We run measuring rooms at our customers' plants and build the machines that we place in them. We now need a floor-standing gantry vision measuring machine, under CNC control, for sheet-metal blanks, gaskets and machined plates.

1. Measuring travel is 600 x 800 mm in plan and 200 mm vertically, at 500 mm/s in plan and 100 mm/s vertically.
2. Blanks up to 600 x 900 mm and 25 kg lie loose on the stage. Parts up to 150 mm tall must pass under the head and be measured on top.
3. Outlines and holes are measured, and so are surface features. Zoom is 0.7 to 4.5 times. Allow for 1 kg of extra optics on the head.
4. Position reads to 1 µm or finer and repeats within 5 µm, in a room held at 20 ± 2 °C.
5. The machine stays within 1,400 x 1,950 mm on the floor, 1,850 mm in height and 2,000 kg. The stage is 800 to 1,000 mm above the floor.
6. Three people can shift it across a flat floor without a crane or truck, then level it.
7. It runs from a 230 V, 10 A single-phase socket through a standard C13 lead.
8. Our computer connects by two RJ45 network leads. Our joystick box has a 14-pole round plug for a 22 mm panel socket, and its own stop contact.
9. An emergency stop is in reach at the front and at the rear, to IEC 60204-1 stop category 1. The head must not drop when power fails.
10. We need 60 machines a year.

Our own shop and regular suppliers cover casting, forging, moulding, machining, grinding, stone and glass work, fabrication, sheet metal, printing, coating, electronics and the usual machine components.

# The design

**What the loads are**

The work is light, at 25 kg or 250 N on the stage. The hard cases are heat, stopping and the head coming down on a part. I assume 1 m/s² in plan. I estimate 179 kg for the whole moving bridge, 24.5 kg for carriage and head, and 4.5 kg for the vertical slide, or 5.5 kg with extra optics.

**The part stays still**

A fixed gantry over a travelling stage is the first alternative. A 900 mm pane with a 70 mm frame at each end is 1,040 mm long. Adding 850 mm of travel makes 1,890 mm, which leaves 60 mm of the permitted depth for covers. Loose blanks would also need a friction coefficient of 0.10 to stay put at 1 m/s², and an oily sheet on glass may not have it. So the bridge moves and the stage is fixed.

**Stone where it must stay straight**

The bed is a bought, lapped granite plate, 1,200 x 1,700 x 200 mm. A cast-iron bed would need a pattern, stress relief and scraping, and grows nearly twice as much with heat.

The crossbeam is granite too, 1,000 x 180 x 120 mm on legs 950 mm apart. Under the head it bends 240 N x 950³ / (48 x 60,000 x 2.59e7) = 3 µm, which the error map takes out. An aluminium crossbeam would outgrow the bed by 18e-6 x 950 = 17 µm per kelvin and push the legs against their guides.

The lower beam, which closes the bridge into a ring under the glass, is 20 mm aluminium and has that same problem. Two leaves milled into its left end, 5 mm thick and about 50 mm long, give way. Their force is 2 x 12 x 69,000 x 208 / 50³ x 0.017 = 47 N per kelvin.

The bed rests on three main jacks and two steadying ones. With about 15 kN above, the single front jack takes about half. That puts 7,500 / 7,854 = 1 MPa on its rubber pad. The two 60 x 5 mm tubes under it span 1,080 mm and see about 60 MPa, well within S235.

**Driving the bridge from its middle**

One ball screw runs on the centre line, under the stage. With the head 312 mm off centre, acceleration twists the bridge by 24.5 x 0.312 = 7.6 N m. A screw beside one leg would give 179 x 0.475 = 85 N m.

At 500 mm/s a 10 mm lead turns at 3,000 rpm. The Y screw spans 974 mm. A 16 mm screw with a 13 mm root would whirl at 1.89e8 x 13 / 974² = 2,600 rpm, so Y gets 25 mm. The X span is 715 mm, and there 16 mm reaches 4,800 rpm.

Stopping room sets the motors:

- **Y:** 23 mm remain between limit switch and buffer. The screw's inertia acts like another 116 kg, so stopping takes 295 x 0.5² / (2 x 0.023) = 1,600 N. A 200 W motor peaks at 1,086 N and fails. The 400 W motor gives 718 N rated and 2,154 N peak.
- **X:** 10 mm remain. About 39 kg needs 490 N before rotor and reaction time are counted. A 100 W motor would peak near 543 N, which is too close. The 200 W motor gives 362 N rated and 1,086 N peak.
- **Z:** the slide with extra optics weighs 54 N. A 50 W motor on a 12 x 5 screw gives 181 N, and a spring-applied brake holds the slide when power fails.

Y and X run on size 20 profile rails and Z on size 15. Each Y block carries on average 179 x 9.81 / 4 = 440 N, a few per cent of its rating. X has one rail on the beam's front and one on top. Two on the front would leave 120 - 2 x 44 = 32 mm of height, so that at the ends of travel a block would stop 1 mm from the 32.5 mm pulley hoods there and could trap a finger.

Each axis reads a tape scale to 0.5 µm, so screw growth does not enter the reading. The X scale sits about 420 mm above the glass, so tilt of the carriage shows up in X and must be mapped.

**Light that follows the lens**

Sharp outlines need collimated light from below. A panel under the whole field would be diffuse. A small collimated lamp rides on the lower beam, which gives it Y. For X, two 1 mm steel ropes tie it to the carriage over six pulleys, with no extra motor or homing. A spring on each rope holds 1.84 N/mm x 16 mm = 29 N as the rope beds in. The lamp clears the glass by 7 mm. A bought eight-sector ring light serves surface features.

**A pane that can be set to the motion**

The pane is 700 x 1,030 x 15 mm toughened float glass on ten levelling screws. Two more screws push it sideways against two pads, and a third pad locates it at the front. A 250 N point load in the middle bends it about 0.1 mm (estimate). With the load in the middle, each frame bar adds at most 125 x 1,400³ / (48 x 69,000 x 1.107e6) = 0.09 mm. Heights are therefore taken on the part by autofocus, not from the glass.

**Making sixty a year**

This volume doesn't pay for moulds or patterns.

- The stand is sawn square tube, welded and powder coated.
- Covers are 1.5 mm DC01, laser-cut and bent. The two louvred panels go to the turret press, which forms the louvres.
- Saddles, legs, carriage and drive housings are milled 6061, anodised. The lower beam, front carriage plate, Z plate and slide are faced on both sides so that the guides' seats are parallel.
- The two pulley hoods are sintered PA12.
- Inserts bonded into granite stray, so the tray, trough and chain shelf have oversize holes.

The three drives share one housing form. The fixed bearings stand 0.6 mm proud so that the cap always clamps them. The cap's screws must therefore stay at 1.2 N m.

**Cables and stopping**

Nine cables ride in the Y chain and six in the X chain. The thickest is 9 mm and bends at 69 mm, or 7.7 diameters. A safety relay makes the controller brake, then removes torque after 0.1 s. Y needs about 0.08 s.

**Assembly and service**

The electrical plate is fitted and wired from above before the granite goes on. Then come rails and Y drive, lower bridge, glass frame, crossbeam, carriage, slide, ropes, glass and covers. The bridge is squared about a pin in the right saddle. The X motor draws off through a window in the bulkhead. The rope guards slide inward from under the glass frame, so a rope change leaves the frame in place.

**Check against the brief**

1. Travel and speeds: met, 600 x 800 x 200 mm at 500 and 100 mm/s.
2. Blanks and 25 kg: met, though a 900 mm blank must be shifted to measure its last 100 mm. Tall parts: met, with 250 mm under the head cover and focus up to 195 mm above the glass.
3. Lighting and zoom: met. Extra optics: the drive lifts them. A head that presses on a part is a weak spot: the 199 N peak plus 54 N makes 253 N, and a 25 kg part adds 245 N, about twice the 250 N that the glass is rated for. An impact at 100 mm/s can exceed the steady force and is to be tested. The pane is therefore toughened, and each one is to be proof-loaded above both 500 N and the impact force found. Toughening may cost flatness, which is to be checked: a 2 mm bow takes 8 x 2² / (3 x 1,030) = 0.010 mm off the length of a blank that follows it.
4. Reading: met, 0.5 µm. Repeatability: missed over long distances. There is no temperature sensor, and a tape that follows the stone grows 6e-6 x 800 x 4 = 19 µm from 18 to 22 °C. The Z tape, on its aluminium plate, grows 23e-6 x 200 x 4 = 18 µm. Sensors on bed, crossbeam, Z plate and part must let the controller correct lengths to 20 °C; what error remains is to be tested after mapping. How closely they must read, how their leads reach the controller and how the part's sensor stays clear of the bridge have to be worked out.
5. Size: met without the screens named below, 1,266 x 1,735 x 1,675 mm over casters, feet and buttons. Mass: 1,800 kg by estimate, which leaves 200 kg for the screens and front door. Whether that is enough isn't shown yet. Stage height: met, 890 mm.
6. Moving: four casters are rated 900 kg each. Where the floor is uneven, two diagonal ones can carry nearly all, about 900 kg each, which leaves no margin. The machine must therefore be moved on flat floors only, as the brief has it. There the trade counts on three casters, and even the permitted mass puts just 2,000 / 3 = 667 kg on each. At 2% rolling resistance that mass takes a push of about 390 N, or 130 N for each of three people. Starting takes more, so whether three can shift it is open and to be tested. Six screw feet level it.
7. Supply: met, about 700 W through a C14 inlet. Even at a power factor of 0.6 that is 700 / (230 x 0.6) = 5 A of the permitted 10 A.
8. Connections: met for the two RJ45 leads and the 14-pole plug, each with its socket. The joystick's stop must open both channels of the safety relay, but the brief names one contact. Please tell us whether the box has a second; if not, its stop circuit must change before release. The brief doesn't promise that the computer's camera port supplies power over Ethernet. An injector on the electrical plate, fed from the machine's 24 V supply, therefore sits in the camera's line and powers it.
9. Stops and brake: provided. Stopping time is to be tested, and so is how far the slide sinks before its brake grips.
10. Sixty a year: the processes suit it.

The main weakness is guarding. The leg slots are open, and the head passes a leg cover at about 10 mm at the ends of X. Fixed screens at the sides and rear and an interlocked front door, wired to the safety relay, must keep hands out while it runs. Whether they fit the permitted floor, height and mass has to be worked out, and each site needs its own risk assessment.

The model that follows doesn't have the screens, the door or the temperature sensors yet. Please hold its release until they are in it.

design.py (build123d, millimetres) builds the pieces and their assembly, and ends with product, the parts list, where each made piece names the folder of its shop programs. Part 1 of 5:

FILE: design.py
"""Moving-bridge CNC vision measuring machine, 600 x 800 x 200 mm."""
import functools
import math
from types import SimpleNamespace

from build123d import *


UP, DOWN, FRONT, REAR, LEFT, RIGHT = (0, 0, 1), (0, 0, -1), (0, -1, 0), (0, 1, 0), (-1, 0, 0), (1, 0, 0)
SIDES = (-1, 1)


def grid(us, vs):
    return [(u, v) for u in us for v in vs]


def pair(half, middle=0):
    return (middle - half, middle + half)


def row(count, pitch, middle=0):
    return [middle + (k - (count - 1) / 2) * pitch for k in range(count)]


# Metric screws: coarse pitch, ISO 273 clearance, counterbore, ISO 4762 head and key, ISO 4032 flats and height
PITCH = {3: 0.5, 4: 0.7, 5: 0.8, 6: 1, 8: 1.25, 10: 1.5, 16: 2, 20: 2.5}
CLEAR = {3: 3.4, 4: 4.5, 5: 5.5, 6: 6.6, 8: 9, 10: 11}
COUNTERBORE = {3: 6.5, 4: 8.2, 5: 9.5, 6: 11, 8: 14.5, 10: 17.5}
CAP_HEAD = {3: (5.5, 2.5), 4: (7, 3), 5: (8.5, 4), 6: (10, 5), 8: (13, 6), 10: (16, 8)}
NUT = {3: (5.5, 2.4), 4: (7, 3.2), 20: (30, 18)}
SHEET, BRACKET = 1.5, 4  # bent to an inside radius of one thickness unless another is named
LOOSE, LOOSE_M5 = 5.5, 6  # for M4 and M5 screws whose places scatter with welds, bends and the inserts in granite
LEAD_IN = 0.5
PRESS, DOWEL_PRESS, DOWEL_SLIP = 0.008, 0.02, 0.05  # k5 bearing journals, m6 dowels
BOND, NIP = 0.03, 0.6  # play for retaining compound; how far the fixed bearings stand out for their cap to clamp them

# Stand
WIDTH, DEPTH = 1200, 1700
TUBE, TUBE_WALL, TUBE_R = 60, 5, 6
POST_Z, RAIL_Z, STAND_TOP = 150, 170, 496
POST_X, POST_Y = (WIDTH - TUBE) / 2, (DEPTH - TUBE) / 2
SIDE_RAIL, END_RAIL = DEPTH - 2 * TUBE, WIDTH - 2 * TUBE
SILL, LINTEL = RAIL_Z + TUBE, STAND_TOP - TUBE
OPENING = LINTEL - SILL
FOOT_PLATE, FOOT_THREAD, FOOT_BASE = 20, 20, 70
CASTER_PAD, CASTER_AT, CASTER_HEIGHT, CASTER_WHEEL, CASTER_TRAIL = (104, 130, 15), (548, 690), 148, 100, 35
CASTER_HOLES, CASTER_TREAD, CASTER_CHEEK, CASTER_SWIVEL = grid(pair(38), pair(48)), 50, 6, 90
JACK_Y, PLATE_BEARER_Y = 470, (110, 740)
JACKS = [(x, s * JACK_Y) for x, s in ((-400, 1), (400, 1), (0, -1), (-400, -1), (400, -1))]  # three main, two steadying
FLOOR_SCREWS = (-560, -190, 190, 560)
JACK_CAP, JACK_SOCKET, JACK_SCREW, JACK_PAD = (100, 20), (21, 12), 100, 5  # 1 MPa at most on a pad

# Panels and door
PANEL_GAP, PANEL_RECESS, PANEL_LIP, PANEL_EDGE, PANEL_NOTCH = 2, 1, 20, 12, 28
PANEL_HEIGHT, PANEL_SCREWS = OPENING - 2 * PANEL_GAP, pair(70)
SIDE_PANEL, END_PANEL, SHORT_PANEL, DOOR = (SIDE_RAIL - TUBE) / 2 - 2 * PANEL_GAP, (END_RAIL - TUBE) / 2 - 2 * PANEL_GAP, 408, 344
DOOR_Y = -SIDE_RAIL / 2 + PANEL_GAP + DOOR / 2
HINGE_EDGE, HINGE_DEPTH, HINGE_PIN, HINGE_THREAD, DOOR_WASHER = 10, 11, (6, 5), 5, 1.6
HINGE_AT = (-WIDTH / 2 + PANEL_RECESS + HINGE_DEPTH, DOOR_Y + DOOR / 2 - HINGE_EDGE)
LOCK_AT, LOCK_DEPTH, LOCK_CAM, LATCH_PLAY = (117, 15), 18, 3, 1
STRIP = 6
LOUVRE, LOUVRES = (90, 12, 5), grid((-280, -52), row(7, 24))
DEVICE_THREAD, DEVICE_DEPTH, DEVICE_HOLE, DEVICE_KEY, LOCK_FLATS = 22, 35, 22.4, (3.2, 13), 20  # IEC 60947-5-1 mounting hole with its key notch; the lock has two flats
RING_NUT, SHROUD, SHROUD_WALL, SHROUD_THREAD, SHROUD_ENTRIES, MAINS_LEAD = (27, 6), (28, 50), 2, 10, pair(5), 7
JOYSTICK_SOCKET, SOCKETS, INLET = (-300, 60), grid((-190, -140), (0,)), (120, 0)
INLET_CUT, INLET_HOLES = (28, 20), grid(pair(20), (0,))  # IEC 60320 C14
FAN, FAN_HOLES = 120, grid(pair(52.5), pair(52.5))

# Electrical plate: each unit's middle and its size
PLATE, PLATE_Y = (900, 690, 6), sum(PLATE_BEARER_Y) / 2
PLATE_TOP, PLATE_SCREWS, UNIT_TAB = SILL + PLATE[2], (-300, 50, 410), 2.5
UNITS = {"Servo drive": (grid(row(3, 80, 230), (645,)), (50, 150, 130)), "Motion controller": ([(250, 250)], (200, 120, 40)),
         "Zoom driver": ([(90, 250)], (55, 80, 24)), "Power supply": ([(-300, 250)], (97, 159, 30)), "Mains filter": ([(-240, 630)], (50, 70, 35)),
         "Camera injector": ([(-105, 650)], (60, 90, 28))}
EARTH_AT, PANEL_EARTH, STAND_EARTH, SKIRT_EARTH, EARTH_WASHER, EARTH_LUG = (-170, 620), (180, -40), (0, -80), (0, 40), 0.5, (0.8, 20)
BOARD, BOARD_SPACER = 1.6, 8
LIGHT_BOARD, LIGHT_BOARD_AT, JUNCTION_BOARD = (140, 90), (-60, 250), (100, 60)
LIGHT_PLUGS = {"supply": (-58, 22), "head": (-18, 34), "bridge": (34, 34), "controller": (36, -34), "zoom": (-2, -34)}
JUNCTION_PLUGS = {"trunk": (0, 0), "lamp": (-18, -18), "zoom": (14, -18), "limit 1": (14, 18), "limit 2": (30, 18)}

# Switchgear, upright behind the door: each unit's place along the rail and its size
GEAR_X, GEAR_Z, GEAR_TRAY, GEAR_SCREWS = -440, 315, (330, 125, 45), grid(row(3, 130), (-30,))
DIN_LENGTH, DIN_SCREWS = 320, pair(145)
DIN_UNITS = {"Earth terminals": (-112, (42, 50, 40)), "Terminal block": (-46, (82, 50, 40)), "Safety relay": (22, (45, 100, 110)),
             "Contactor": (71, (45, 77, 80)), "Breaker": (116, (36, 85, 70))}

# Granite base, skirt and stage
BASE_Z, BED, SKIRT_KNEE, DECK = 500, 700, 845, 890
SIDE_BEVEL, END_BEVEL, SKIRT_FOOT, SKIRT_R = 30, 55, 10, 3
SKIRT_STOP, STOP_DEPTH, STOP_INSET = (4, 30), 25, SKIRT_FOOT + 2.5  # pins that take a knock
SKIRT_STOPS = grid(pair(WIDTH / 2 - STOP_INSET), row(7, 220)) + grid(row(4, 220), pair(DEPTH / 2 - STOP_INSET))
SLOT_X, SLOT_Y, SLOT_LIP = (425, 530), 740, 40
INSERT_Y, INSERT, INSERT_KEYS = 595, (30, 45, 16), (-15, -30)
BADGE = (82, 40, 2)
CABLE_BORES, CABLE_BORE = [(440, 675), (160, 708), (-430, 760), (290, -760)], (56, 40, 40, 30)  # to bridge, Y drive, main switch and buttons
BUTTON_Y, STOP_Z, RESET_Z, REAR_STOP_X, REAR_EARTH = -790, 805, 745, -500, (-370, 760)  # on the right and rear skirts
BRACKET_AT, BRACKET_TOP, BRACKET_FOOT = (535, SLOT_Y + 3), grid((15,), pair(24)), grid((-20,), pair(22))
GLASS, GLASS_Y, GLASS_GAP, GLASS_LIFT = (700, 1030, 15), -255, 3, 2
GLASS_PAD, GLASS_CLAMP, GLASS_CLAMPS = (40, 10, GLASS_GAP), (6, 20, 4), grid(pair(100, GLASS_Y), (DECK - 10,))  # two screws push the pane against its pads
LEVELLER, LEVELLER_IN, LEVELLER_Y, THRUST_TIP = (8, 25, 14), 11, row(4, 280, GLASS_Y), 2  # ten screws set the pane parallel to the travel
WELL_X, WELL_Y = GLASS[0] / 2 + GLASS_GAP, pair(GLASS[1] / 2 + GLASS_GAP, GLASS_Y)
BAR, CROSS_BAR, LEDGE = (70, 1580, 60), 35, 18
BAR_X, BAR_Z, LEDGE_Z = WELL_X - LEDGE + BAR[0] / 2, DECK - SHEET - BAR[2], DECK - GLASS[2] - GLASS_LIFT
CROSS_BAR_Y, CROSS_BOLTS, STAGE_POST_Y, STAGE_POST = (*WELL_Y, SLOT_Y - 9), (12, 34), 700, (14, 40)
STAGE_HOLE, STAGE_COUNTERBORE = 12, (18, 45)  # ISO 273 coarse for M10, since the inserts in the granite stray
DECK_SCREW_X, DECK_SCREW_Y, SKIRT_SCREW_Y = 385, (-650, -220, 220, 650), 778
SAMPLE, SAMPLE_AT = (44, 130, 2), (-4, -287)

# Profile rails: width, height, hole pitch, screw, screw seat; block width, length, top, gap, hole pattern, thread depth
HG20 = SimpleNamespace(w=20, h=17.5, pitch=60, m=5, seat=9, bw=44, bl=77.5, top=30, gap=4.6, holes=grid(pair(18), pair(16)), deep=6)
HG15 = SimpleNamespace(w=15, h=15, pitch=60, m=4, seat=9.7, bw=34, bl=61.4, top=28, gap=4.3, holes=grid(pair(13), pair(13)), deep=5)
MG12 = SimpleNamespace(w=12, h=8, pitch=25, m=3, seat=3.5, bw=27, bl=45.4, top=13, gap=3, holes=grid(pair(10), pair(10)), deep=3.5)
Y_RAIL, X_RAIL, Z_RAIL, LAMP_RAIL = 1240, 880, 400, 695
RAIL_PIN, RAIL_PIN_DEPTH = (4, 12), 9  # each master rail lies against two pins; the other rail is set parallel to it
GUARD, GUARD_SHEET, GUARD_SPACER, GUARD_HOLES = (50, 20, Y_RAIL + 50), 3, 65, pair(Y_RAIL / 2 + 14)

# Ball screw drives. Bearings: bore, outside, width. Nut: body, flange, flats, flange thickness, length.
# Motor: flange, pilot, bolt circle, shaft, shaft length, screw. Travel runs from buffer to buffer; left is what remains toward the motor.
MOTOR_60, MOTOR_40 = (60, 50, 70, 14, 30, 5), (40, 30, 46, 8, 25, 4)
# A limit switch trips TRIP beyond the working travel, and the buffer stands overrun beyond it: from full speed Y stops in 19 mm and X in 7.
BEARING_CAP, TAIL_WALL, HEEL, MOTOR_WALL, SHOULDER, TRIP = 8, 6, 12, 10, 4, 2
NUT_FLOAT = 0.5  # play of a nut in its housing: the screw centres it at the fixed bearings, and its flange is tightened last


def screw_drive(**sizes):
    a = SimpleNamespace(**sizes)
    a.travel = a.work + 2 * a.overrun
    a.left = a.travel // 2 - a.pose
    a.seat = 2 * a.fixed[2]
    a.hub = a.seat + 18
    a.length = a.hub + a.coupling[1] + a.motor[4] - a.coupling[2]
    a.floor = a.height - a.coupling[0] / 2 - 4
    a.nut_at = BEARING_CAP + a.buffer[1] + a.left
    a.holder_at = a.nut_at + a.nut[3] + a.holder / 2
    a.span = BEARING_CAP + 2 * a.buffer[1] + a.travel + a.nut[4] + TAIL_WALL
    a.feet = grid((-a.seat - SHOULDER - 8, -a.length + MOTOR_WALL + 8), pair(a.foot))
    a.cap_holes = grid(pair(a.width / 2 - 7), pair(a.width / 2 - 7))
    a.motor_holes = grid(pair(a.motor[2] / math.sqrt(8)), pair(a.motor[2] / math.sqrt(8)))
    a.nut_holes = grid(pair(a.nut_circle / 2 * math.cos(math.radians(a.nut_angle))), pair(a.nut_circle / 2 * math.sin(math.radians(a.nut_angle))))
    return a


HEAD_X = 82
Y = screw_drive(name="Y", d=25, lead=10, work=800, overrun=25, pose=40, speed=500, fixed=(17, 35, 10), tail=(17, 35, 10), tail_ring=22.8, clip=(12, 23, 1.3), stub=14,
                nut=(40, 62, 48, 12, 70), nut_circle=51, nut_angle=45, nut_m=6, holder=50, motor=MOTOR_60, motor_length=120, torque=1.27, overload=3,
                coupling=(34, 35, 14), height=35, width=64, foot=24, foot_m=6, tail_top=24, heel=30, buffer=(40, 20))
X = screw_drive(name="X", d=16, lead=10, work=600, overrun=12, pose=HEAD_X, speed=500, fixed=(12, 28, 8), tail=(10, 26, 8), tail_ring=15.1, clip=(8, 16, 1), stub=10,
                nut=(28, 48, 40, 10, 57), nut_circle=38, nut_angle=45, nut_m=5, holder=40, motor=MOTOR_60, motor_length=100, torque=0.64, overload=3,
                coupling=(34, 35, 14), height=35, width=64, foot=24, foot_m=6, tail_top=24, heel=16, buffer=(28, 10))
Z = screw_drive(name="Z", d=12, lead=5, work=200, overrun=5, pose=-95, speed=100, fixed=(8, 22, 7), tail=(8, 22, 7), tail_ring=12.5, clip=(6, 12, 0.7), stub=6,
                nut=(24, 40, 30, 8, 36), nut_circle=32, nut_angle=30, nut_m=4, holder=22, motor=MOTOR_40, motor_length=105, torque=0.16, overload=1.1,
                coupling=(20, 25, 10), height=22, width=44, foot=16, foot_m=4, tail_top=18, heel=0, buffer=(24, 8))
Y_HOLDER_HOLES, Z_HOLDER_HOLES = grid(pair(14), pair(34)), grid(pair(6), pair(19.5))
X_HOLDER_HOLES, TOW_HOLES, X_HOLDER_SIDE = grid(pair(11), (34,)), grid((2, 14), (-18,)), 25

# Scales and limit switches: brackets hang on a side face, 35 above the face that carries the scale
SENSOR_HEIGHT, SENSOR_HOLES, READER_HOLES, READER, READER_BRACKET = 35, grid(pair(10), (0,)), grid(pair(14), (-26,)), (40, 16, 13), 3
FLAG, SENSOR_POST, SENSOR_POST_AT, SENSOR_POST_HOLES = 40, (16, 40, 42), (66, 220), pair(12)  # those of Y lie under the stage, beside the screw
TROUGH, TROUGH_HOLES = (103, 60, 940), row(3, 400)

# Bridge; y counts from the front face of the crossbeam
LEG_X, BRIDGE_Y, Y_BLOCKS = 475, 55, pair(125)
SADDLE, SADDLE_FLOOR, SADDLE_BOLTS = (90, 380, 40), 15, grid(pair(36), pair(175))
LOWER_BEAM, BEAM_POCKETS = (1066, SADDLE[1], 20), (-165, 165, 330)
# Two leaves join the lower beam's left end to the rest: the aluminium grows 17 um a kelvin against the granite, with under 50 N on the guides
LEAF, LEAF_X, LEAF_SLOT, LEAF_TIE = (5, 50), -370, 14, 15
PIVOT = 36  # the bridge is squared by turning it about a pin in the right saddle
SADDLE_Z = BED + HG20.top
LEG_Z = SADDLE_Z + SADDLE[2] + LOWER_BEAM[2]
LEG, LEG_FOOT, LEG_BOLTS, LEG_DOWELS, BEAM_BOLTS = 50, (-100, 200), (-70, 10, 90, 170), (-30, 130), row(3, 55, 90)
BEAM, BEAM_Z = (1000, 180, 120), 1192
BEAM_WASHER, BEAM_DOWEL, DOWEL = (10.5, 25, 4), 62, (8, 24)  # DIN 7349: 25 kN press on the stone with 63 MPa
BEAM_TOP = BEAM_Z + BEAM[2]
FRONT_RAIL_Z, TOP_RAIL_Y, X_SCREW_Y, X_BLOCKS = 1275, 35, 135, pair(60)
BULKHEAD, BULKHEAD_BOLTS = 12, [(62, 40), (118, 40), (62, 90)]
BRIDGE_BOARD_AT = (260, 205)  # in reach when the glass is lifted

# Backlight follower
LAMP_RAIL_Y, LAMP, LAMP_ARM, LAMP_HOLES = -70, (32, 60), (44, 5), pair(10)
ROPE, ROPE_Y, ROPE_OFFSET = 1, -15, 9.5
PULLEY, PULLEY_R, PULLEY_BEARING = (28, 7), 12, (5, 16, 5)
CORNER_X, IDLER_X, LOW_PULLEY_Z, HIGH_PULLEY_Z = 428, 380, 807, 1210
PULLEY_BLOCK, PULLEY_BLOCK_HOLES, PULLEY_SPACER, PULLEY_SPACERS = (68, 8, 32), pair(7), (5.2, 8), (3, 22)
PULLEY_GUARD, PULLEY_HOOD, HOOD_LUGS, HOOD_LUG = ((-44, 42), 40, 34), (29.5, 33, 1.5), [(22, 0), (0, 22)], (12, 2)
PULLEY_GUARD_FEET, PULLEY_GUARD_HOLES = 74, grid((-33,), pair(31))  # the screws stand under the leg slot
ROPE_END, TENSIONER = 16, 50
ROPE_SPRING = SimpleNamespace(wire=0.9, outer=7, coils=16, free=40, fitted=24, pocket=(7.5, 22))  # keeps 30 N in a rope
LAMP_ANCHOR, HEAD_ANCHOR, ANCHOR_HOLES = (30, 32, 17), (50, 29, 16), pair(6)

# Energy chains: outside and inside section, and the lug that fastens each end. The lamp's chain lies on its side
CHAIN, CHAIN_ROOM, CHAIN_PITCH, CHAIN_LUG, CHAIN_HOLES = (48, 32), (40, 25), 30, 13, pair(8)
Y_CHAIN = SimpleNamespace(size=CHAIN, room=CHAIN_ROOM, pitch=CHAIN_PITCH, across=560, fixed=130, bend=-125, moving=140, r=63, floor=BED, lug=1, drop=52)
X_CHAIN = SimpleNamespace(size=CHAIN, room=CHAIN_ROOM, pitch=CHAIN_PITCH, across=228, fixed=-55, bend=-200, moving=HEAD_X - 55, r=75, floor=1228, lug=-1, drop=22)
LAMP_CHAIN = SimpleNamespace(size=(12, 10), room=(7, 7), pitch=20, across=45, fixed=15, bend=-130, moving=HEAD_X + 15, r=48, floor=LEG_Z)
SHELF, SHELF_X, SHELF_SCREWS = (840, 74, BRACKET), -50, row(3, 380)
EARTH_BAR, EARTH_BAR_AT, EARTH_BAR_HOLES, EARTH_WAYS = (70, 10, 8), (320, 196), pair(29), row(5, 10)

# Carriage and slide; x counts from the optical axis
CARRIAGE, CARRIAGE_Z, TOP_PLATE = (200, 18, 223), 1212, 16
CARRIAGE_FACE = -HG20.top - CARRIAGE[1]
CARRIAGE_STEP = 40  # narrow below this, so that 25 mm stay free for a finger at the pulley hoods, ISO 13854
CORNER_BOLTS, X_NUT, X_READER, X_FLAG = (-85, -50, 50, 85), -80, (-20, 78), (60, 66)
SPACER, SPACER_Z, SPACER_BOLTS, SPACER_DOWELS, SPACER_DOWEL = (148, 40, 16), (1222.5, 1420), (-66, -27, 27, 66), pair(45), (6, 60)
Z_PLATE_Z, Z_PLATE, Z_CHANNEL = 1148, (32, 402), (70, 18)
Z_BACK = CARRIAGE_FACE - SPACER[1]
Z_FACE = Z_BACK - Z_PLATE[0]
Z_RAIL_X, Z_RAIL_Z, Z_BLOCKS, Z_NUT_Z, Z_SENSOR_Z = 52, 1350, (1195, 1305), 1236, 1245
SLIDE, SLIDE_Z, SLIDE_TONGUE = (157, 12, 250), 1090, (80, 62)
SLIDE_BACK = Z_FACE - HG15.top
CLAMP, CLAMP_Z, CLAMP_BOLTS, CLAMP_FEET, CLAMP_CAP = (64, 20), (1105, 1205), pair(25), pair(12), 26
HEAD_BOARD_Z, RING_LEAD, CORD_GRIP = 1505, (6, 30), (10, 9)

# Optics
LENS_Y, LENS_Z, LENS_D, LENS_LENGTH, ZOOM_RING = -222, DECK + 85, 36, 295, (165, 185)
RING_LIGHT, RING_Z, RING_HUB, RING_SCREW_Z = (110, 28), 962, (56, 42), 35
RING_SOCKET, RING_SOCKET_AT, RING_GROOVE, LENS_COLLAR = (14, 22), (-52, 34), 1, (40, 50, 14)
C_MOUNT = (25.4, 25.4 / 32)

# Covers of bridge and head
LEG_SPACER, LEG_SPACERS = 35, [(-70, 925), (175, 925), (5, 1150), (175, 1150)]
LEG_COVER, LEG_COVER_Z = LEG + 2 * (LEG_SPACER + SHEET), 894
HOUSING_Y, HOUSING_X, HOUSING_LOW, HOUSING_HIGH, HOUSING_STEP = (-78, 258), 512, 1383, 1434, (54, 124)
LEG_OUTLINE = [(HOUSING_Y[1], 0), (HOUSING_Y[1], 285), (-62, 285), (-135, 53), (-135, 0)]
FRONT_SLOT, TOP_SLOT = (1209, 1236), (-55, -23)
END_CAP, END_CAP_Z, CAP_SPACER = 86, 1180, 85
CAP_SPACERS = [(-55, 1215), (-55, 1348), (232, 1215), (232, 1400)]
FASCIA_SCREWS, HOOD_SCREWS, TRAY_SCREWS = (1260, 1365), (15, 200, 1245), grid(row(3, 380), (30, 150))
HEAD, HEAD_Z, HEAD_Y, HEAD_R, HEAD_NOTCH = (228, 535), 1140, (-305, -10), 15, (-85, 1388)
HEAD_SCREWS, HEAD_STANDOFF = grid((-104,), (1200, 1340, 1480)), 10
BOSS, BOSS_RISE = (138, 490), 21
NOSE_Z, NOSE_HEIGHT, NOSE_Y, NOSE_BEVEL, NOSE_ARCH, NOSE_SCREWS = 1075, 125, (-320, -180), 17, (96, 23), (1165, 1188)


# ---------------------------------------------------------------- features

CUT = Mode.SUBTRACT
ON, UNDER = (Align.CENTER, Align.CENTER, Align.MIN), (Align.CENTER, Align.CENTER, Align.MAX)
_threads = []


def piece(make):
    """Builds a piece once, and keeps the list of its threads with it."""
    @functools.cache
    @functools.wraps(make)
    def built(*sizes):
        _threads.clear()
        part = make(*sizes)
        part.threads = list(_threads)
        return part
    return built


def spots(way, at, points):
    """Places on a face that looks along way and lies at that coordinate; points give the other two, in the order x, y, z."""
    axis = [abs(v) for v in way].index(1)
    return [Plane((*p[:axis], at, *p[axis:]), x_dir=REAR if axis == 0 else RIGHT, z_dir=way).location for p in points]


def within(frames, places):
    return [frame * place for frame in frames for place in places]


def point(place, x=0, y=0, z=0):
    return [round(v, 3) for v in (place * Pos(x, y, z)).position]


def slab(xs, ys, zs, mode=Mode.ADD):
    with Locations((sum(xs) / 2, sum(ys) / 2, sum(zs) / 2)):
        Box(*(abs(b - a) for a, b in (xs, ys, zs)), mode=mode)


def bosses(places, d, height):
    with Locations(*places):
        Cylinder(d / 2, height, align=ON)


def holes(places, d, depth):
    with Locations(*places):
        Cylinder(d / 2, depth, align=UNDER, mode=CUT)


def seats(places, d, depth):
    """Bores with a lead-in chamfer."""
    holes(places, d, depth)
    with Locations(*places):
        Cone(d / 2, d / 2 + LEAD_IN, LEAD_IN, align=UNDER, mode=CUT)


def dowel_holes(places, d, depth):
    """Blind reamed holes, drilled deeper than the reamer goes."""
    seats(places, d, depth)
    holes(places, round(d - 0.2, 1), depth + 3)


def counterbored(places, m, depth, sunk):
    holes(places, CLEAR[m], depth)
    holes(places, COUNTERBORE[m], sunk)


def keyed_holes(places):
    holes(places, DEVICE_HOLE, SHEET)
    with Locations(*places):
        Box(*DEVICE_KEY, SHEET, align=(Align.CENTER, Align.MIN, Align.MAX), mode=CUT)


def thread(place, d, length, male=False, pitch=None):
    _threads.append({"male": male, "d": d, "pitch": pitch or PITCH[d], "from": point(place), "to": point(place, z=-length)})


def tapped(places, m, depth, blind=False, pitch=None):
    """Tapped holes; a blind one is drilled three pitches deeper than its thread."""
    holes(places, m, depth)
    if blind:
        holes(places, round(m - PITCH[m], 1), depth + 3 * PITCH[m])
    for place in places:
        thread(place, m, depth, pitch=pitch)


def outline(plane, corners):
    """A sketch through corners (u, v) or (u, v, radius)."""
    if sum(a[0] * b[1] - a[1] * b[0] for a, b in zip(corners, corners[1:] + corners[:1])) < 0:
        corners = corners[::-1]
    with BuildSketch(plane) as s:
        Polygon(*(c[:2] for c in corners), align=None)
        for c in corners:
            if len(c) > 2:
                fillet(s.vertices().sort_by_distance((c[0], c[1], 0))[0], c[2])
    return s.sketch


def oblong(plane, us, vs, r):
    return outline(plane, [(us[0], vs[0], r), (us[1], vs[0], r), (us[1], vs[1], r), (us[0], vs[1], r)])


def hexagon(plane, flats):
    with BuildSketch(plane) as s:
        RegularPolygon(flats / 2, 6, major_radius=False)
    return s.sketch


def inset(points, by):
    """An open line of points, moved to its left."""
    ways = [(Vector(b) - Vector(a)).normalized() for a, b in zip(points, points[1:])]
    lefts = [Vector(-w.Y, w.X) for w in ways]
    return [tuple(Vector(p) + (a + b) * by / (1 + a.dot(b)))[:2] for p, a, b in zip(points, lefts[:1] + lefts, lefts + lefts[-1:])]


def bent_section(plane, points, t=SHEET, r=None):
    """The section of a bent sheet, with its metal to the left of the points."""
    r, near, far = r or t, list(points), inset(points, t)
    for k in range(1, len(points) - 1):
        turns_left = (Vector(points[k]) - Vector(points[k - 1])).cross(Vector(points[k + 1]) - Vector(points[k])).Z > 0
        near[k], far[k] = (*near[k], r + t * turns_left), (*far[k], r + t * (not turns_left))
    return outline(plane, near + far[::-1])


def setback(angle, r=SHEET):
    return (r + SHEET) * math.tan(math.radians(angle / 2))


def edge_at(origin, onward, inward):
    """Where a bend starts, on the outer face of a sheet."""
    return Plane(origin, x_dir=Vector(onward).cross(Vector(inward)), z_dir=inward)


def flange(edge, width, angle, length, tip=None, r=SHEET):
    """Adds a bend and the flat behind it, which may taper to the width tip. Gives the edge at its far end."""
    with BuildSketch(Plane(edge.origin, x_dir=edge.x_dir, z_dir=-edge.y_dir)) as root:
        Rectangle(width, SHEET, align=(Align.CENTER, Align.MIN))
    revolve(root.sketch.faces(), Axis(edge.origin + edge.z_dir * (r + SHEET), edge.x_dir), angle)
    flat = edge.location * Pos(0, 0, r + SHEET) * Rot(angle, 0, 0) * Pos(0, 0, -r - SHEET)
    tip = tip or width
    extrude(outline(Plane(flat), [(-width / 2, 0), (width / 2, 0), (tip / 2, length), (-tip / 2, length)]), SHEET)
    return Plane(flat * Pos(0, length))


def ring(bore, outside, width):
    with BuildPart() as p:
        Cylinder(outside / 2, width, align=ON)
        Hole(bore / 2)
    return p.part


def board_holes(size, middle=(0, 0)):
    return grid(pair(size[0] / 2 - 5, middle[0]), pair(size[1] / 2 - 5, middle[1]))


def rail_holes(size, length, middle=0):
    return row(int(length // size.pitch) + 1, size.pitch, middle)


def unit_holes(size, middle=(0, 0)):
    return grid((middle[0],), pair(size[1] / 2 + 7, middle[1]))


# ---------------------------------------------------------------- places

def on_wall(way, along):
    """The middle of a panel's face: X along the wall, Y up, Z outward."""
    x, y = (way[0] * (WIDTH / 2 - PANEL_RECESS), along) if way[0] else (along, way[1] * (DEPTH / 2 - PANEL_RECESS))
    return Plane((x, y, (SILL + LINTEL) / 2), x_dir=Vector(UP).cross(Vector(way)), z_dir=way).location


def frame(origin, x, z):
    return Plane(origin, x_dir=x, z_dir=z).location


def panel_holes(width):
    return spots(UP, 0, grid(pair(width / 2 - PANEL_EDGE), PANEL_SCREWS))


HALF_TURN, ALONG_X = Rot(0, 0, 180), Rot(0, 90, 0)
LOUVRE_PANELS_AT = [on_wall(LEFT, POST_Y / 2), on_wall(RIGHT, POST_Y / 2)]
END_PANELS_AT = [on_wall(FRONT, -POST_X / 2), on_wall(FRONT, POST_X / 2), on_wall(REAR, POST_X / 2)]
SOCKET_PANEL_AT, JOYSTICK_PANEL_AT = on_wall(REAR, -POST_X / 2), on_wall(RIGHT, -POST_Y / 2)
SHORT_PANEL_AT, DOOR_AT = on_wall(LEFT, -TUBE / 2 - PANEL_GAP - SHORT_PANEL / 2), on_wall(LEFT, DOOR_Y)
LOCK = DOOR_AT * Pos(*LOCK_AT)
PANELS = [*((at, SIDE_PANEL) for at in (*LOUVRE_PANELS_AT, JOYSTICK_PANEL_AT)), *((at, END_PANEL) for at in (*END_PANELS_AT, SOCKET_PANEL_AT))]
STRIPS_AT = [*(at * Rot(0, 0, turn) * Pos(w / 2 - PANEL_EDGE, 0, -SHEET - STRIP) for at, w in PANELS for turn in (0, 180)),
             *(SHORT_PANEL_AT * Pos(x, 0, -SHEET - STRIP) * HALF_TURN for x in pair(SHORT_PANEL / 2 - PANEL_EDGE)),
             *(DOOR_AT * Pos(DOOR / 2 - PANEL_EDGE, 0, z) for z in (-SHEET - STRIP, LATCH_PLAY - LOCK_DEPTH))]
FANS_AT = [at * Pos(LOUVRES[0][0], 0, -28) * Rot(0, 180, 0) for at in LOUVRE_PANELS_AT]
SIDE_SKIRTS_AT, REAR_SKIRT_AT = [Pos(s * WIDTH / 2, 0, BED) * Rot(0, 0, 90 * s) for s in SIDES], Pos(0, DEPTH / 2, BED) * HALF_TURN
# Front stop, reset, rear stop, main switch, sockets of camera, computer and joystick, lock
DEVICES_AT = [*spots(RIGHT, WIDTH / 2, grid((BUTTON_Y,), (STOP_Z, RESET_Z))), *(frame((x, DEPTH / 2, STOP_Z), LEFT, REAR) for x in (REAR_STOP_X, CABLE_BORES[2][0])),
              *(SOCKET_PANEL_AT * Pos(*p) for p in SOCKETS), JOYSTICK_PANEL_AT * Pos(*JOYSTICK_SOCKET), LOCK]
GEAR_AT = frame((GEAR_X, DOOR_Y, GEAR_Z), FRONT, LEFT)
BRACKETS_AT = [Pos(x, y, BED) * Rot(0, 0, 180 * (x < 0)) for x, y in grid(pair(BRACKET_AT[0]), pair(BRACKET_AT[1]))]
# Earth studs: electrical plate, socket panel, stand, skirt bracket, rear skirt, right leg cover, beam tray, beam hood, head lid
EARTHS_AT = [Pos(*EARTH_AT, PLATE_TOP), SOCKET_PANEL_AT * Pos(*PANEL_EARTH, -SHEET) * Rot(180, 0, 0), FANS_AT[0] * Pos(*STAND_EARTH),
             *within(BRACKETS_AT[3:], spots(LEFT, 0, [SKIRT_EARTH])), *spots(FRONT, DEPTH / 2 - SHEET, [REAR_EARTH]),
             *spots(FRONT, HOUSING_Y[1] - SHEET, [(432, 1140)]), Pos(385, EARTH_BAR_AT[1], BEAM_Z), *spots(FRONT, HOUSING_Y[1] - SHEET, [(311, 1290)]),
             *spots(FRONT, HEAD_Y[1] - SHEET, [(HEAD_X - 26, 1460)])]
EARTH_SHEETS = (PLATE[2], SHEET, STRIP, BRACKET, *[SHEET] * 5)
FEET = [(x, y, POST_Z if y else RAIL_Z) for x in pair(POST_X) for y in (-POST_Y, 0, POST_Y)]
FLOOR_HOLES = grid(pair(POST_X), FLOOR_SCREWS) + grid((0,), pair(POST_Y)) + grid(FLOOR_SCREWS[1:3], PLATE_BEARER_Y)
CASTERS_AT = [Pos(x, y, RAIL_Z - CASTER_PAD[2]) * Rot(0, 0, 180 * (y > 0)) for x, y in grid(pair(CASTER_AT[0]), pair(CASTER_AT[1]))]
INSERTS_AT = [at for way in (LEFT, RIGHT) for at in spots(way, way[0] * WIDTH / 2, grid(pair(INSERT_Y), ((BASE_Z - BED) / 2,)))]
GLASS_PADS_AT = [*(frame((-WELL_X, y, DECK - 9), REAR, RIGHT) for y in pair(300, GLASS_Y)), frame((0, WELL_Y[0], DECK - 9), RIGHT, REAR)]
LEVELLERS = grid(pair(WELL_X - LEVELLER_IN), LEVELLER_Y) + [(0, WELL_Y[0] + LEVELLER_IN), (0, WELL_Y[1] - LEVELLER_IN)]

# Each drive's frame: on the screw's axis at the face of its fixed bearings, X toward the tail, Z away from its seat
HEAD_AT, Y_MIDDLE, Z_MIDDLE = Pos(HEAD_X, 0, 0), BRIDGE_Y + Y.left - Y.travel / 2, Z_SENSOR_Z + Z.left - Z.travel / 2
Y.at = frame((0, BRIDGE_Y + Y.holder_at, BED + Y.height), FRONT, UP)
X.at = frame((HEAD_X + X_NUT + X.holder_at, X_SCREW_Y, BEAM_TOP + X.height), LEFT, UP)
Z.at = frame((HEAD_X, Z_FACE + Z_CHANNEL[1] - Z.height, Z_NUT_Z + Z.holder_at), DOWN, FRONT)


def on_screw(a, x):
    return a.at * Pos(x) * ALONG_X


def tail_feet(a):
    return grid((a.span + (a.tail[2] - TAIL_WALL) / 2,), pair(a.foot))


def heel_feet(a):
    return grid((a.span + a.tail[2] + a.heel - 8,), pair(a.foot)) if a.heel else []


def drive_feet(a, origin):
    """Where a drive is screwed to the piece whose origin is given."""
    return within([Pos(*origin).inverse() * a.at], spots(UP, -a.height, a.feet + tail_feet(a) + heel_feet(a)))


Y_RAILS_AT = [frame((x, Y_MIDDLE, BED), REAR, UP) for x in pair(LEG_X)]
Y_BLOCKS_AT = within(Y_RAILS_AT, [Pos(BRIDGE_Y - Y_MIDDLE + y) for y in Y_BLOCKS])
GUARD_SPACERS_AT = within(Y_RAILS_AT, [Pos(y) for y in GUARD_HOLES])
X_RAILS_AT = [frame((0, 0, FRONT_RAIL_Z), RIGHT, FRONT), Pos(0, TOP_RAIL_Y, BEAM_TOP)]
X_BLOCKS_AT = within(X_RAILS_AT, [Pos(HEAD_X + x) for x in X_BLOCKS])
Z_RAILS_AT = [frame((x, Z_FACE, Z_RAIL_Z), UP, FRONT) for x in pair(Z_RAIL_X, HEAD_X)]
Z_BLOCKS_AT = within(Z_RAILS_AT, [Pos(z - Z_RAIL_Z) for z in Z_BLOCKS])
LAMP_ARM_Z, LAMP_RAIL_SCREWS = LEG_Z + MG12.top, rail_holes(MG12, LAMP_RAIL)[::3]
RAIL_PINS_AT = [at * Pos(x, side * (size.w + RAIL_PIN[0]) / 2) for at, size, length, side in
                ((Y_RAILS_AT[1], HG20, Y_RAIL, 1), (X_RAILS_AT[1], HG20, X_RAIL, -1), (Z_RAILS_AT[0], HG15, Z_RAIL, -1)) for x in pair(length / 2 - 50)]
DOWELS_AT = [*spots(UP, LEG_Z, grid(pair(LEG_X), LEG_DOWELS)), *spots(UP, BEAM_Z, grid(pair(LEG_X), (BEAM_DOWEL,))), Pos(LEG_X - PIVOT, BRIDGE_Y, SADDLE_Z + SADDLE[2])]
TROUGH_AT = Pos(*point(Y.at, Y.span / 2, z=-Y.height))
SENSOR_POSTS_AT = [Pos(s * SENSOR_POST_AT[0], SENSOR_POST_AT[1], SADDLE_Z + SADDLE[2]) * Rot(0, 0, 180 * (s < 0)) for s in SIDES]
SENSOR_X = SENSOR_POST_AT[0] + SENSOR_POST[0] / 2

# Read heads and flags of Y, X and Z: X along the travel, Y away from the scale, Z out of the side face
READERS_AT = [frame((-SENSOR_X, SENSOR_POST_AT[1], BED + SENSOR_HEIGHT), FRONT, LEFT),
              frame((HEAD_X + X_READER[0], X_READER[1], BEAM_TOP + SENSOR_HEIGHT), LEFT, REAR),
              frame((HEAD_X - SLIDE[0] / 2, Z_FACE - SENSOR_HEIGHT, Z_SENSOR_Z), DOWN, LEFT)]
FLAGS_AT = [frame((SENSOR_X, SENSOR_POST_AT[1], BED + SENSOR_HEIGHT), REAR, RIGHT),
            frame((HEAD_X + X_FLAG[0], X_FLAG[1], BEAM_TOP + SENSOR_HEIGHT), LEFT, REAR),
            frame((HEAD_X + SLIDE[0] / 2, Z_FACE - SENSOR_HEIGHT, Z_SENSOR_Z), UP, RIGHT)]
TO_MIDDLE = [Pos(0, Y_MIDDLE - BRIDGE_Y, 0), Pos(-HEAD_X, 0, 0), Pos(0, 0, Z_MIDDLE - Z_SENSOR_Z)]
SCALES_AT = [shift * at * Pos(0, -SENSOR_HEIGHT, READER_BRACKET + READER[2] / 2) * Rot(-90, 0, 0) for shift, at in zip(TO_MIDDLE, READERS_AT)]
SWITCHES_AT = [shift * at * Pos(0, -SENSOR_HEIGHT, SHEET / 2) * Rot(-90, 0, 0) * Rot(0, 0, turn) * Pos(a.work / 2 + TRIP + FLAG / 2)
               for shift, at, a in zip(TO_MIDDLE, FLAGS_AT, (Y, X, Z)) for turn in (0, 180)]
SWITCH_HOLES = grid((9,), pair(3.5))

# Pulleys: Z out of the face that carries them. Left corner, left idler, right corner, right idler, then the two on the crossbeam
PULLEY_BLOCKS_AT = [Pos(s * (CORNER_X + IDLER_X) / 2, ROPE_Y, LEG_Z) * Rot(0, 0, 180 * (s > 0)) for s in SIDES]
BLOCK_AXLES = [*spots(REAR, PULLEY_BLOCK[1] / 2, [((IDLER_X - CORNER_X) / 2, LOW_PULLEY_Z - LEG_Z)]),
               *spots(FRONT, -PULLEY_BLOCK[1] / 2, [((CORNER_X - IDLER_X) / 2, LOW_PULLEY_Z - LEG_Z)])]
AXLES_AT = within(PULLEY_BLOCKS_AT, BLOCK_AXLES) + spots(FRONT, 0, grid(pair(CORNER_X), (HIGH_PULLEY_Z,)))
PULLEYS_AT = [at * Pos(0, 0, PULLEY_SPACERS[k == 5]) for k, at in enumerate(AXLES_AT)]
LAMP_ANCHOR_AT, HEAD_ANCHOR_AT = Pos(HEAD_X, ROPE_Y, LAMP_ARM_Z + LAMP_ARM[1]), Pos(HEAD_X, ROPE_Y, HIGH_PULLEY_Z + PULLEY_R)
LAMP_ROPE_ENDS = [at for s in SIDES for at in spots((s, 0, 0), s * LAMP_ANCHOR[0] / 2, [(s * ROPE_OFFSET, LOW_PULLEY_Z + PULLEY_R - LAMP_ARM_Z - LAMP_ARM[1])])]
HEAD_ROPE_ENDS = [at for s in SIDES for at in spots((s, 0, 0), s * HEAD_ANCHOR[0] / 2, [(-s * ROPE_OFFSET, 0)])]
ROPE_ENDS_AT = within([HEAD_ANCHOR_AT], HEAD_ROPE_ENDS) + within([LAMP_ANCHOR_AT], LAMP_ROPE_ENDS)
SPRING_SEATS_AT = [at * Pos(0, 0, ROPE_SPRING.pocket[1] - LAMP_ANCHOR[0] - ROPE_SPRING.fitted) for at in ROPE_ENDS_AT[2:]]

Y_CHAIN.at, X_CHAIN.at = frame((Y_CHAIN.across, Y_CHAIN.fixed, Y_CHAIN.floor), REAR, UP), Pos(X_CHAIN.fixed, X_CHAIN.across, X_CHAIN.floor)
LAMP_CHAIN.at = frame((LAMP_CHAIN.fixed, LAMP_CHAIN.across + 2 * LAMP_CHAIN.r + LAMP_CHAIN.size[1] / 2, LAMP_CHAIN.floor + LAMP_CHAIN.size[0] / 2), RIGHT, FRONT)
# The lug of each fixed end: Y toward the chain, Z away from its seat
Y_CHAIN.foot, X_CHAIN.foot = (Pos(-CHAIN_PITCH / 2, c.lug * (CHAIN[0] / 2 + CHAIN_LUG)) * Rot(0, 0, 180 * (c.lug > 0)) for c in (Y_CHAIN, X_CHAIN))
LAMP_CHAIN.foot = frame((-CHAIN_PITCH / 2, -LAMP_CHAIN.size[0] / 2, -CHAIN_LUG), LEFT, REAR)
CHAIN_ENDS_AT = [c.at * Pos(c.moving - c.fixed - CHAIN_PITCH / 2, 0, CHAIN[1] / 2 + 2 * c.r) * Rot(0, 0, 180 * (c.lug < 0)) for c in (Y_CHAIN, X_CHAIN)]
CHAIN_END_HOLES, LAMP_END_HOLES = grid(CHAIN_HOLES, (CHAIN[0] / 2 + CHAIN_LUG,)), grid(CHAIN_HOLES, (-LAMP_CHAIN.size[1] / 2 - CHAIN_LUG,))
LAMP_END_AT = Pos(HEAD_X, LAMP_CHAIN.across, LAMP_ARM_Z + LAMP_ARM[1])
TOW_ARM_AT = Pos(HEAD_X + X_NUT, X_SCREW_Y, point(CHAIN_ENDS_AT[1])[2] - X_CHAIN.drop - BRACKET)
SHELF_AT = Pos(SHELF_X, BEAM[1], X_CHAIN.floor)
BOARDS_AT = [Pos(*LIGHT_BOARD_AT, PLATE_TOP), Pos(*BRIDGE_BOARD_AT, LEG_Z), frame((HEAD_X, Z_BACK, HEAD_BOARD_Z), LEFT, REAR)]
BOARD_SPACERS_AT = [at * Pos(*p) for at, size in zip(BOARDS_AT, (LIGHT_BOARD, JUNCTION_BOARD, JUNCTION_BOARD)) for p in board_holes(size)]
LEG_SPACERS_AT = [at for x in pair(LEG_X) for s in SIDES for at in spots((s, 0, 0), x + s * LEG / 2, LEG_SPACERS)]
CAP_SPACERS_AT = [at for s in SIDES for at in spots((s, 0, 0), s * HOUSING_X, CAP_SPACERS)]
COVER_SCREWS = [*spots(FRONT, HOUSING_Y[0], grid((0,), FASCIA_SCREWS)), *spots(UP, HOUSING_LOW, [(0, HOOD_SCREWS[0])]),
                *spots(UP, HOUSING_HIGH, [(0, HOOD_SCREWS[1])]), *spots(REAR, HOUSING_Y[1], [(0, HOOD_SCREWS[2])])]
CORD_GRIPS_AT = [Pos(HEAD_X - CLAMP[0] / 2, LENS_Y + RING_LEAD[1], z) for z in CLAMP_Z]
PULLEY_HOODS_AT = [AXLES_AT[4] * Rot(0, 0, 90), AXLES_AT[5]]
HEAD_STANDOFFS_AT = [at for s in SIDES for at in spots((s, 0, 0), HEAD_X + s * (HEAD[0] / 2 - SHEET - HEAD_STANDOFF), HEAD_SCREWS)]
BULKHEAD_X = pair(HOUSING_X - BULKHEAD / 2)


def chain_feet(c):
    return within([c.foot], spots(UP, 0, grid(CHAIN_HOLES, (0,))))


def raised(places, by):
    return [at * Pos(0, 0, by) for at in places]


def seen_from(origin, places):
    return within([Pos(*origin).inverse()], places)


# ---------------------------------------------------------------- stand

def square_tube(plane, length):
    """EN 10219 tube, about its middle."""
    with BuildSketch(plane) as s:
        RectangleRounded(TUBE, TUBE, TUBE_R)
        RectangleRounded(TUBE - 2 * TUBE_WALL, TUBE - 2 * TUBE_WALL, TUBE_R - TUBE_WALL, mode=CUT)
    extrude(s.sketch, length / 2, both=True)


@piece
def make_post():
    with BuildPart() as p:
        square_tube(Plane.XY, STAND_TOP - POST_Z)
    return p.part


@piece
def make_mullion():
    with BuildPart() as p:
        square_tube(Plane.XY, OPENING)
        holes(spots(REAR, TUBE / 2, [(0, 0)]), 5.5, TUBE_WALL)  # vent for welding
    return p.part


def side_rail(lower, hinged):
    with BuildPart() as p:
        square_tube(Plane.XZ, SIDE_RAIL)
        holes(spots(DOWN, -TUBE / 2, [(0, 0)]), FOOT_THREAD + 2 if lower else 5.5, TUBE_WALL)  # for the middle foot, or a vent
        if lower:
            tapped(spots(DOWN, -TUBE / 2, grid((0,), FLOOR_SCREWS)), 4, TUBE_WALL)
        if hinged:
            way = UP if lower else DOWN
            tapped(spots(way, way[2] * TUBE / 2, [(HINGE_AT[0] + POST_X, HINGE_AT[1])]), HINGE_THREAD, TUBE_WALL)
        if lower and hinged:
            tapped(spots(RIGHT, TUBE / 2, [(DOOR_Y + y, TUBE / 2 + z) for y, z in GEAR_SCREWS]), 5, TUBE_WALL)
    return p.part


@piece
def make_lower_rail_left():
    return side_rail(lower=True, hinged=True)


@piece
def make_lower_rail_right():
    return side_rail(lower=True, hinged=False)


@piece
def make_upper_rail_left():
    return side_rail(lower=False, hinged=True)


@piece
def make_upper_rail_right():
    return side_rail(lower=False, hinged=False)


@piece
def make_cross_rail():
    with BuildPart() as p:
        square_tube(Plane.YZ, END_RAIL)
        tapped(spots(DOWN, -TUBE / 2, [(0, 0)]), 4, TUBE_WALL)  # vents the tube for welding, and holds the floor
    return p.part


@piece
def make_plate_bearer():
    with BuildPart() as p:
        square_tube(Plane.YZ, END_RAIL)
        tapped(spots(UP, TUBE / 2, grid(PLATE_SCREWS, (0,))), 5, TUBE_WALL)
        tapped(spots(DOWN, -TUBE / 2, grid(FLOOR_SCREWS[1:3], (0,))), 4, TUBE_WALL)
    return p.part


@piece
def make_foot_plate():
    with BuildPart() as p:
        extrude(oblong(Plane.XY, pair(TUBE / 2), pair(TUBE / 2), TUBE_R), -FOOT_PLATE)
        tapped([Pos()], FOOT_THREAD, FOOT_PLATE)
    return p.part


@piece
def make_caster_pad():
    with BuildPart() as p:
        extrude(oblong(Plane.XY, pair(CASTER_PAD[0] / 2), pair(CASTER_PAD[1] / 2), 5), CASTER_PAD[2])
        tapped(spots(DOWN, 0, CASTER_HOLES), 8, CASTER_PAD[2])
    return p.part


@piece
def make_panel_strip():
    with BuildPart() as p:
        slab((-10, PANEL_EDGE + PANEL_GAP), pair(OPENING / 2), (0, STRIP))
        tapped(spots(UP, STRIP, grid((0,), PANEL_SCREWS)), 4, STRIP)
    return p.part


@piece
def make_fan_plate():
    with BuildPart() as p:
        slab(pair(FAN / 2 + 8), pair(OPENING / 2), (-STRIP, 0))
        holes([Pos()], FAN - 6, STRIP)
        holes([Pos(*STAND_EARTH)], CLEAR[4], STRIP)
        tapped(spots(UP, 0, FAN_HOLES), 4, STRIP)
    return p.part


@piece
def make_cabinet_floor():
    x, y, pad_x, pad_y, gap = POST_X + 12, POST_Y + 12, CASTER_AT[0] - CASTER_PAD[0] / 2 - 6, CASTER_AT[1] - CASTER_PAD[1] / 2 - 6, TUBE / 2 + 6
    quarter = [(POST_X - gap, gap), (x, gap), (x, pad_y), (pad_x, pad_y), (pad_x, y)]
    half = [(u, -v) for u, v in quarter[::-1]] + quarter
    with BuildPart() as p:
        extrude(outline(Plane.XY, [(s * u, s * v, 3) for s in SIDES for u, v in half]), -SHEET)
        holes(spots(UP, 0, FLOOR_HOLES), LOOSE, SHEET)
    return p.part


@piece
def make_jack_cap():  # sits in a socket of the granite and keeps it from sliding, while the screw turns in it
    with BuildPart() as p:
        bosses([Pos()], *JACK_CAP)
        holes(spots(DOWN, 0, [(0, 0)]), *JACK_SOCKET)
    return p.part


@piece
def make_jack_pad():
    with BuildPart() as p:
        bosses([Pos()], JACK_CAP[0], JACK_PAD)
    return p.part


@piece
def make_levelling_foot():
    with BuildPart() as p:
        revolve(outline(Plane.XZ, [(0, 0), (FOOT_BASE / 2, 0), (FOOT_BASE / 2, 8, 2), (16, 26, 3), (FOOT_THREAD / 2, 26), (FOOT_THREAD / 2, 178), (8, 180), (0, 180)]).faces(), Axis.Z)
        extrude(hexagon(Plane.XY.offset(26), 24), 14)
        thread(Pos(0, 0, 180), FOOT_THREAD, 135, male=True)
    return p.part


CASTER_AXLE = (CASTER_TRAIL, CASTER_WHEEL / 2 - CASTER_HEIGHT)


@piece
def make_caster_fork():
    (y, z), gap, swivel = CASTER_AXLE, CASTER_TREAD / 2 + 2, Rot(0, 0, CASTER_SWIVEL)
    half, side = gap + CASTER_CHEEK, Plane(swivel * Plane.YZ.location)
    with BuildPart() as p:
        extrude(oblong(Plane.XY, pair(48), pair(58), 8), -6)
        Cylinder(43, 26, align=UNDER)
        extrude(outline(side, [(-30, -26), (42, -26), (y + 22, z - 20, 16), (y - 18, z - 20, 16), (-30, -48, 20)]), half, both=True)
        extrude(oblong(side, pair(80), (-32, -CASTER_HEIGHT), 1), gap, both=True, mode=CUT)
        bosses(within([swivel], spots(RIGHT, -half, [CASTER_AXLE])), 15, 2 * half)
        for s in SIDES:  # washer and nut of the axle
            end = swivel * spots((s, 0, 0), s * half, [CASTER_AXLE])[0]
            bosses([end], 32, 2)
            extrude(hexagon(Plane(end), 19), 10)
        holes(spots(UP, 0, CASTER_HOLES), CLEAR[8], 6)
    return p.part


@piece
def make_caster_wheel():
    with BuildPart() as p:
        Cylinder(CASTER_WHEEL / 2, CASTER_TREAD)
        fillet(p.edges().filter_by(GeomType.CIRCLE), 5)
        holes(spots(UP, CASTER_TREAD / 2, [(0, 0)]) + spots(DOWN, -CASTER_TREAD / 2, [(0, 0)]), 74, 6)
        Cylinder(22, CASTER_TREAD + 3.6)
        Hole(7.55)
    return p.part

def panel(width):
    """A panel with its top and bottom edges folded in between the strips that it is screwed to."""
    start = PANEL_HEIGHT / 2 - setback(90)
    slab(pair(width / 2), pair(start), (-SHEET, 0))
    for s in SIDES:
        for x in pair(width / 2 - PANEL_NOTCH + 1):
            slab(pair(1, x), (s * (start - SHEET), s * start), (-SHEET, 0), CUT)  # bend relief
        flange(edge_at((0, s * start, 0), (0, s, 0), DOWN), width - 2 * PANEL_NOTCH, 90, PANEL_LIP - setback(90))
    holes(panel_holes(width), LOOSE, SHEET)


@piece
def make_end_panel():
    with BuildPart() as p:
        panel(END_PANEL)
    return p.part


@piece
def make_short_panel():
    with BuildPart() as p:
        panel(SHORT_PANEL)
    return p.part


def louvre_hood():
    """What a louvre tool raises: open along its lower side, falling to the other three."""
    length, width, height = LOUVRE
    with BuildPart() as p:
        extrude(outline(Plane.YZ, [(-width / 2, 0), (width / 2, 0), (-width / 2, height)]), length / 2, both=True)
        extrude(outline(Plane.XZ, [(-length / 2, 0), (length / 2, 0), (length / 2 - height, height), (height - length / 2, height)]), width, both=True, mode=Mode.INTERSECT)
    return p.part


@piece
def make_louvre_panel():
    hood = louvre_hood()
    with BuildPart() as p:
        panel(SIDE_PANEL)
        with Locations(*spots(UP, 0, LOUVRES)):
            add(hood)
        with Locations(*spots(UP, -SHEET, LOUVRES)):
            add(hood, mode=CUT)
    return p.part


@piece
def make_joystick_panel():
    with BuildPart() as p:
        panel(SIDE_PANEL)
        keyed_holes([Pos(*JOYSTICK_SOCKET)])
    return p.part


@piece
def make_socket_panel():
    with BuildPart() as p:
        panel(END_PANEL)
        keyed_holes(spots(UP, 0, SOCKETS))
        extrude(oblong(Plane.XY, pair(INLET_CUT[0] / 2, INLET[0]), pair(INLET_CUT[1] / 2, INLET[1]), 2), -SHEET, mode=CUT)
        holes(within([Pos(*INLET)], spots(UP, 0, INLET_HOLES)), CLEAR[3], SHEET)
        holes([Pos(*PANEL_EARTH)], CLEAR[4], SHEET)
    return p.part


DOOR_HEIGHT = OPENING - 2 * DOOR_WASHER  # it stands on a nylon washer, with as much air above it


@piece
def make_door():
    start = DOOR_HEIGHT / 2 - setback(90)
    with BuildPart() as p:
        slab(pair(DOOR / 2), pair(start), (-SHEET, 0))
        for s in SIDES:
            slab(pair(1, DOOR / 2 - PANEL_NOTCH + 1), (s * (start - SHEET), s * start), (-SHEET, 0), CUT)  # bend relief
            flange(edge_at((-PANEL_NOTCH / 2, s * start, 0), (0, s, 0), DOWN), DOOR - PANEL_NOTCH, 90, PANEL_LIP - setback(90))
        holes(spots(REAR, DOOR_HEIGHT / 2, [(HINGE_EDGE - DOOR / 2, -HINGE_DEPTH)]), HINGE_PIN[0] + 0.4, DOOR_HEIGHT)
        with BuildSketch(), Locations(LOCK_AT):
            Circle(DEVICE_HOLE / 2)
            Rectangle(LOCK_FLATS + 0.3, DEVICE_HOLE, mode=Mode.INTERSECT)
        extrude(amount=-SHEET, mode=CUT)
    return p.part


@piece
def make_hinge_pin():
    d, length = HINGE_PIN
    with BuildPart() as p:
        Cylinder(HINGE_THREAD / 2, 6, align=UNDER)
        bosses([Pos()], d, length)
        bosses([Pos(0, 0, length)], 10, 4.5)
        extrude(hexagon(Plane.XY.offset(length + 4.5), 3), -2.5, mode=CUT)
        thread(Pos(), HINGE_THREAD, 6, male=True)
    return p.part


def threaded_neck(depth):
    Cylinder(DEVICE_THREAD / 2, depth, align=UNDER)
    thread(Pos(), DEVICE_THREAD, depth, male=True, pitch=1.5)


def keyed_neck():
    threaded_neck(DEVICE_DEPTH)
    slab(pair(DEVICE_KEY[0] / 2 - 0.15), (0, DEVICE_KEY[1] - 0.3), (0.2 - SHEET, 0))


@piece
def make_lock_case():
    with BuildPart() as p:
        extrude(oblong(Plane.XY, pair(14), (-61, 23), 7), 4)
        extrude(oblong(Plane.XY.offset(4), pair(9), (-55, -15), 4), -2.5, mode=CUT)  # finger pull
        threaded_neck(LOCK_DEPTH - 2)
        for s in SIDES:
            slab((s * LOCK_FLATS / 2, s * DEVICE_THREAD), pair(DEVICE_THREAD), (-LOCK_DEPTH, 0), CUT)
        Hole(6)
    return p.part


@piece
def make_lock_barrel():
    with BuildPart() as p:
        revolve(outline(Plane.XZ, [(0, 10), (9, 10, 1), (9, 4.05), (5.95, 4.05), (5.95, 1.95 - LOCK_DEPTH), (8, 1.95 - LOCK_DEPTH), (8, -LOCK_DEPTH), (0, -LOCK_DEPTH)]).faces(), Axis.Z)
        slab(pair(3), pair(3), (-LOCK_DEPTH - 2.5, -LOCK_DEPTH))
        slab(pair(0.8), pair(4), (6, 10), CUT)  # keyway
        tapped(spots(DOWN, -LOCK_DEPTH - 2.5, [(0, 0)]), 4, 8)
    return p.part


@piece
def make_lock_cam():
    with BuildPart() as p:
        extrude(oblong(Plane.XY, (-10, 45), pair(9), 6), -LOCK_CAM)
        slab(pair(3.1), pair(3.1), (-LOCK_CAM, 0), CUT)
    return p.part


# ---------------------------------------------------------------- electrics

@piece
def make_electrical_plate():
    w, d, t = PLATE
    fixings = [p for places, size in UNITS.values() for at in places for p in unit_holes(size, at)]
    with BuildPart() as p:
        extrude(oblong(Plane.XY, pair(w / 2), pair(d / 2), 8), t)
        holes(seen_from((0, PLATE_Y, 0), spots(UP, t, grid(PLATE_SCREWS, PLATE_BEARER_Y))), CLEAR[5], t)
        holes(seen_from((0, PLATE_Y, 0), spots(UP, t, [EARTH_AT])), CLEAR[4], t)
        tapped(seen_from((0, PLATE_Y, 0), spots(UP, t, fixings)), 4, t)
        tapped(seen_from((0, PLATE_Y, 0), spots(UP, t, board_holes(LIGHT_BOARD, LIGHT_BOARD_AT))), 3, t)
    return p.part


@piece
def make_switchgear_tray():
    (width, height, lip), sill = GEAR_TRAY, TUBE - WIDTH / 2 - GEAR_X
    with BuildPart() as p:
        extrude(bent_section(Plane.XZ, [(0, height), (0, 0), (sill, 0), (sill, -lip)], BRACKET), width / 2, both=True)
        holes(spots(LEFT, sill, GEAR_SCREWS), CLEAR[5], BRACKET)
        tapped(spots(LEFT, 0, grid(DIN_SCREWS, (GEAR_Z - SILL,))), 4, BRACKET)
    return p.part


@piece
def make_unit(name):
    """A cased unit with two fixing tabs, cooling slots and a plain connector block at each end."""
    w, d, h = size = UNITS[name][1]
    with BuildPart() as p:
        extrude(oblong(Plane.XY, pair(w / 2), pair(d / 2), 2), h)
        slab(pair(w / 2 - 4), pair(d / 2 + 13), (0, UNIT_TAB))
        holes(spots(UP, UNIT_TAB, unit_holes(size)), CLEAR[4], UNIT_TAB)
        for y in pair(d / 2 - 12):
            slab(pair(w / 2 - 6), pair(6, y), (h, h + 8))
        with Locations(*((x, y, h / 2) for x, y in grid(pair(w / 2), row(d // 12 - 1, 12)))):
            Box(4, 5, 0.7 * h, mode=CUT)
    return p.part


@piece
def make_din_rail():  # EN 60715 top-hat rail 35 x 7.5
    with BuildPart() as p:
        extrude(bent_section(Plane.YZ, [(-17.5, 6.5), (-13.5, 6.5), (-13.5, 0), (13.5, 0), (13.5, 6.5), (17.5, 6.5)], 1, 0.5), DIN_LENGTH / 2, both=True)
        holes(spots(UP, 1, grid(DIN_SCREWS, (0,))), CLEAR[4], 1)
    return p.part


@piece
def make_din_unit(name):
    w, d, h = DIN_UNITS[name][1]
    with BuildPart() as p:
        slab(pair(w / 2), pair(d / 2), (3, h - 15))
        slab(pair(w / 2), pair(d / 2 - 16), (h - 15, h))
        slab(pair(w / 2), pair(17.5), (6.5, 7.5), CUT)  # foot for the EN 60715 rail
        slab(pair(w / 2), pair(16), (3, 6.5), CUT)
        holes(spots(UP, h - 15, grid(row(int(w // 10), 10), pair(d / 2 - 8))), 5, 2)
    return p.part


@piece
def make_fan():
    with BuildPart() as p:
        extrude(oblong(Plane.XY, pair(FAN / 2), pair(FAN / 2), 6), 25)
        Hole(FAN / 2 - 3)
        slab(pair(FAN / 2 - 1), pair(3), (0, 3))
        slab(pair(3), pair(FAN / 2 - 1), (0, 3))
        bosses([Pos()], 42, 23)
        with Locations((0, 0, 13)), PolarLocations(36, 7):
            Box(38, 22, 1.5, rotation=(40, 0, 0))
        holes(spots(UP, 25, FAN_HOLES), CLEAR[4], 25)
    return p.part


@piece
def make_stop_button():
    with BuildPart() as p:
        revolve(outline(Plane.XZ, [(0, 0), (15, 0), (15, 10), (9, 10), (9, 18), (20, 18), (20, 30, 8), (0, 30)]).faces(), Axis.Z)
        keyed_neck()
    return p.part


@piece
def make_reset_button():
    with BuildPart() as p:
        bosses([Pos()], 29, 8)
        bosses([Pos()], 22, 11)
        keyed_neck()
    return p.part


@piece
def make_main_switch():
    with BuildPart() as p:
        extrude(oblong(Plane.XY, pair(24), pair(24), 4), 6)
        bosses([Pos()], 30, 14)
        slab(pair(4), pair(19), (14, 28))
        keyed_neck()
    return p.part
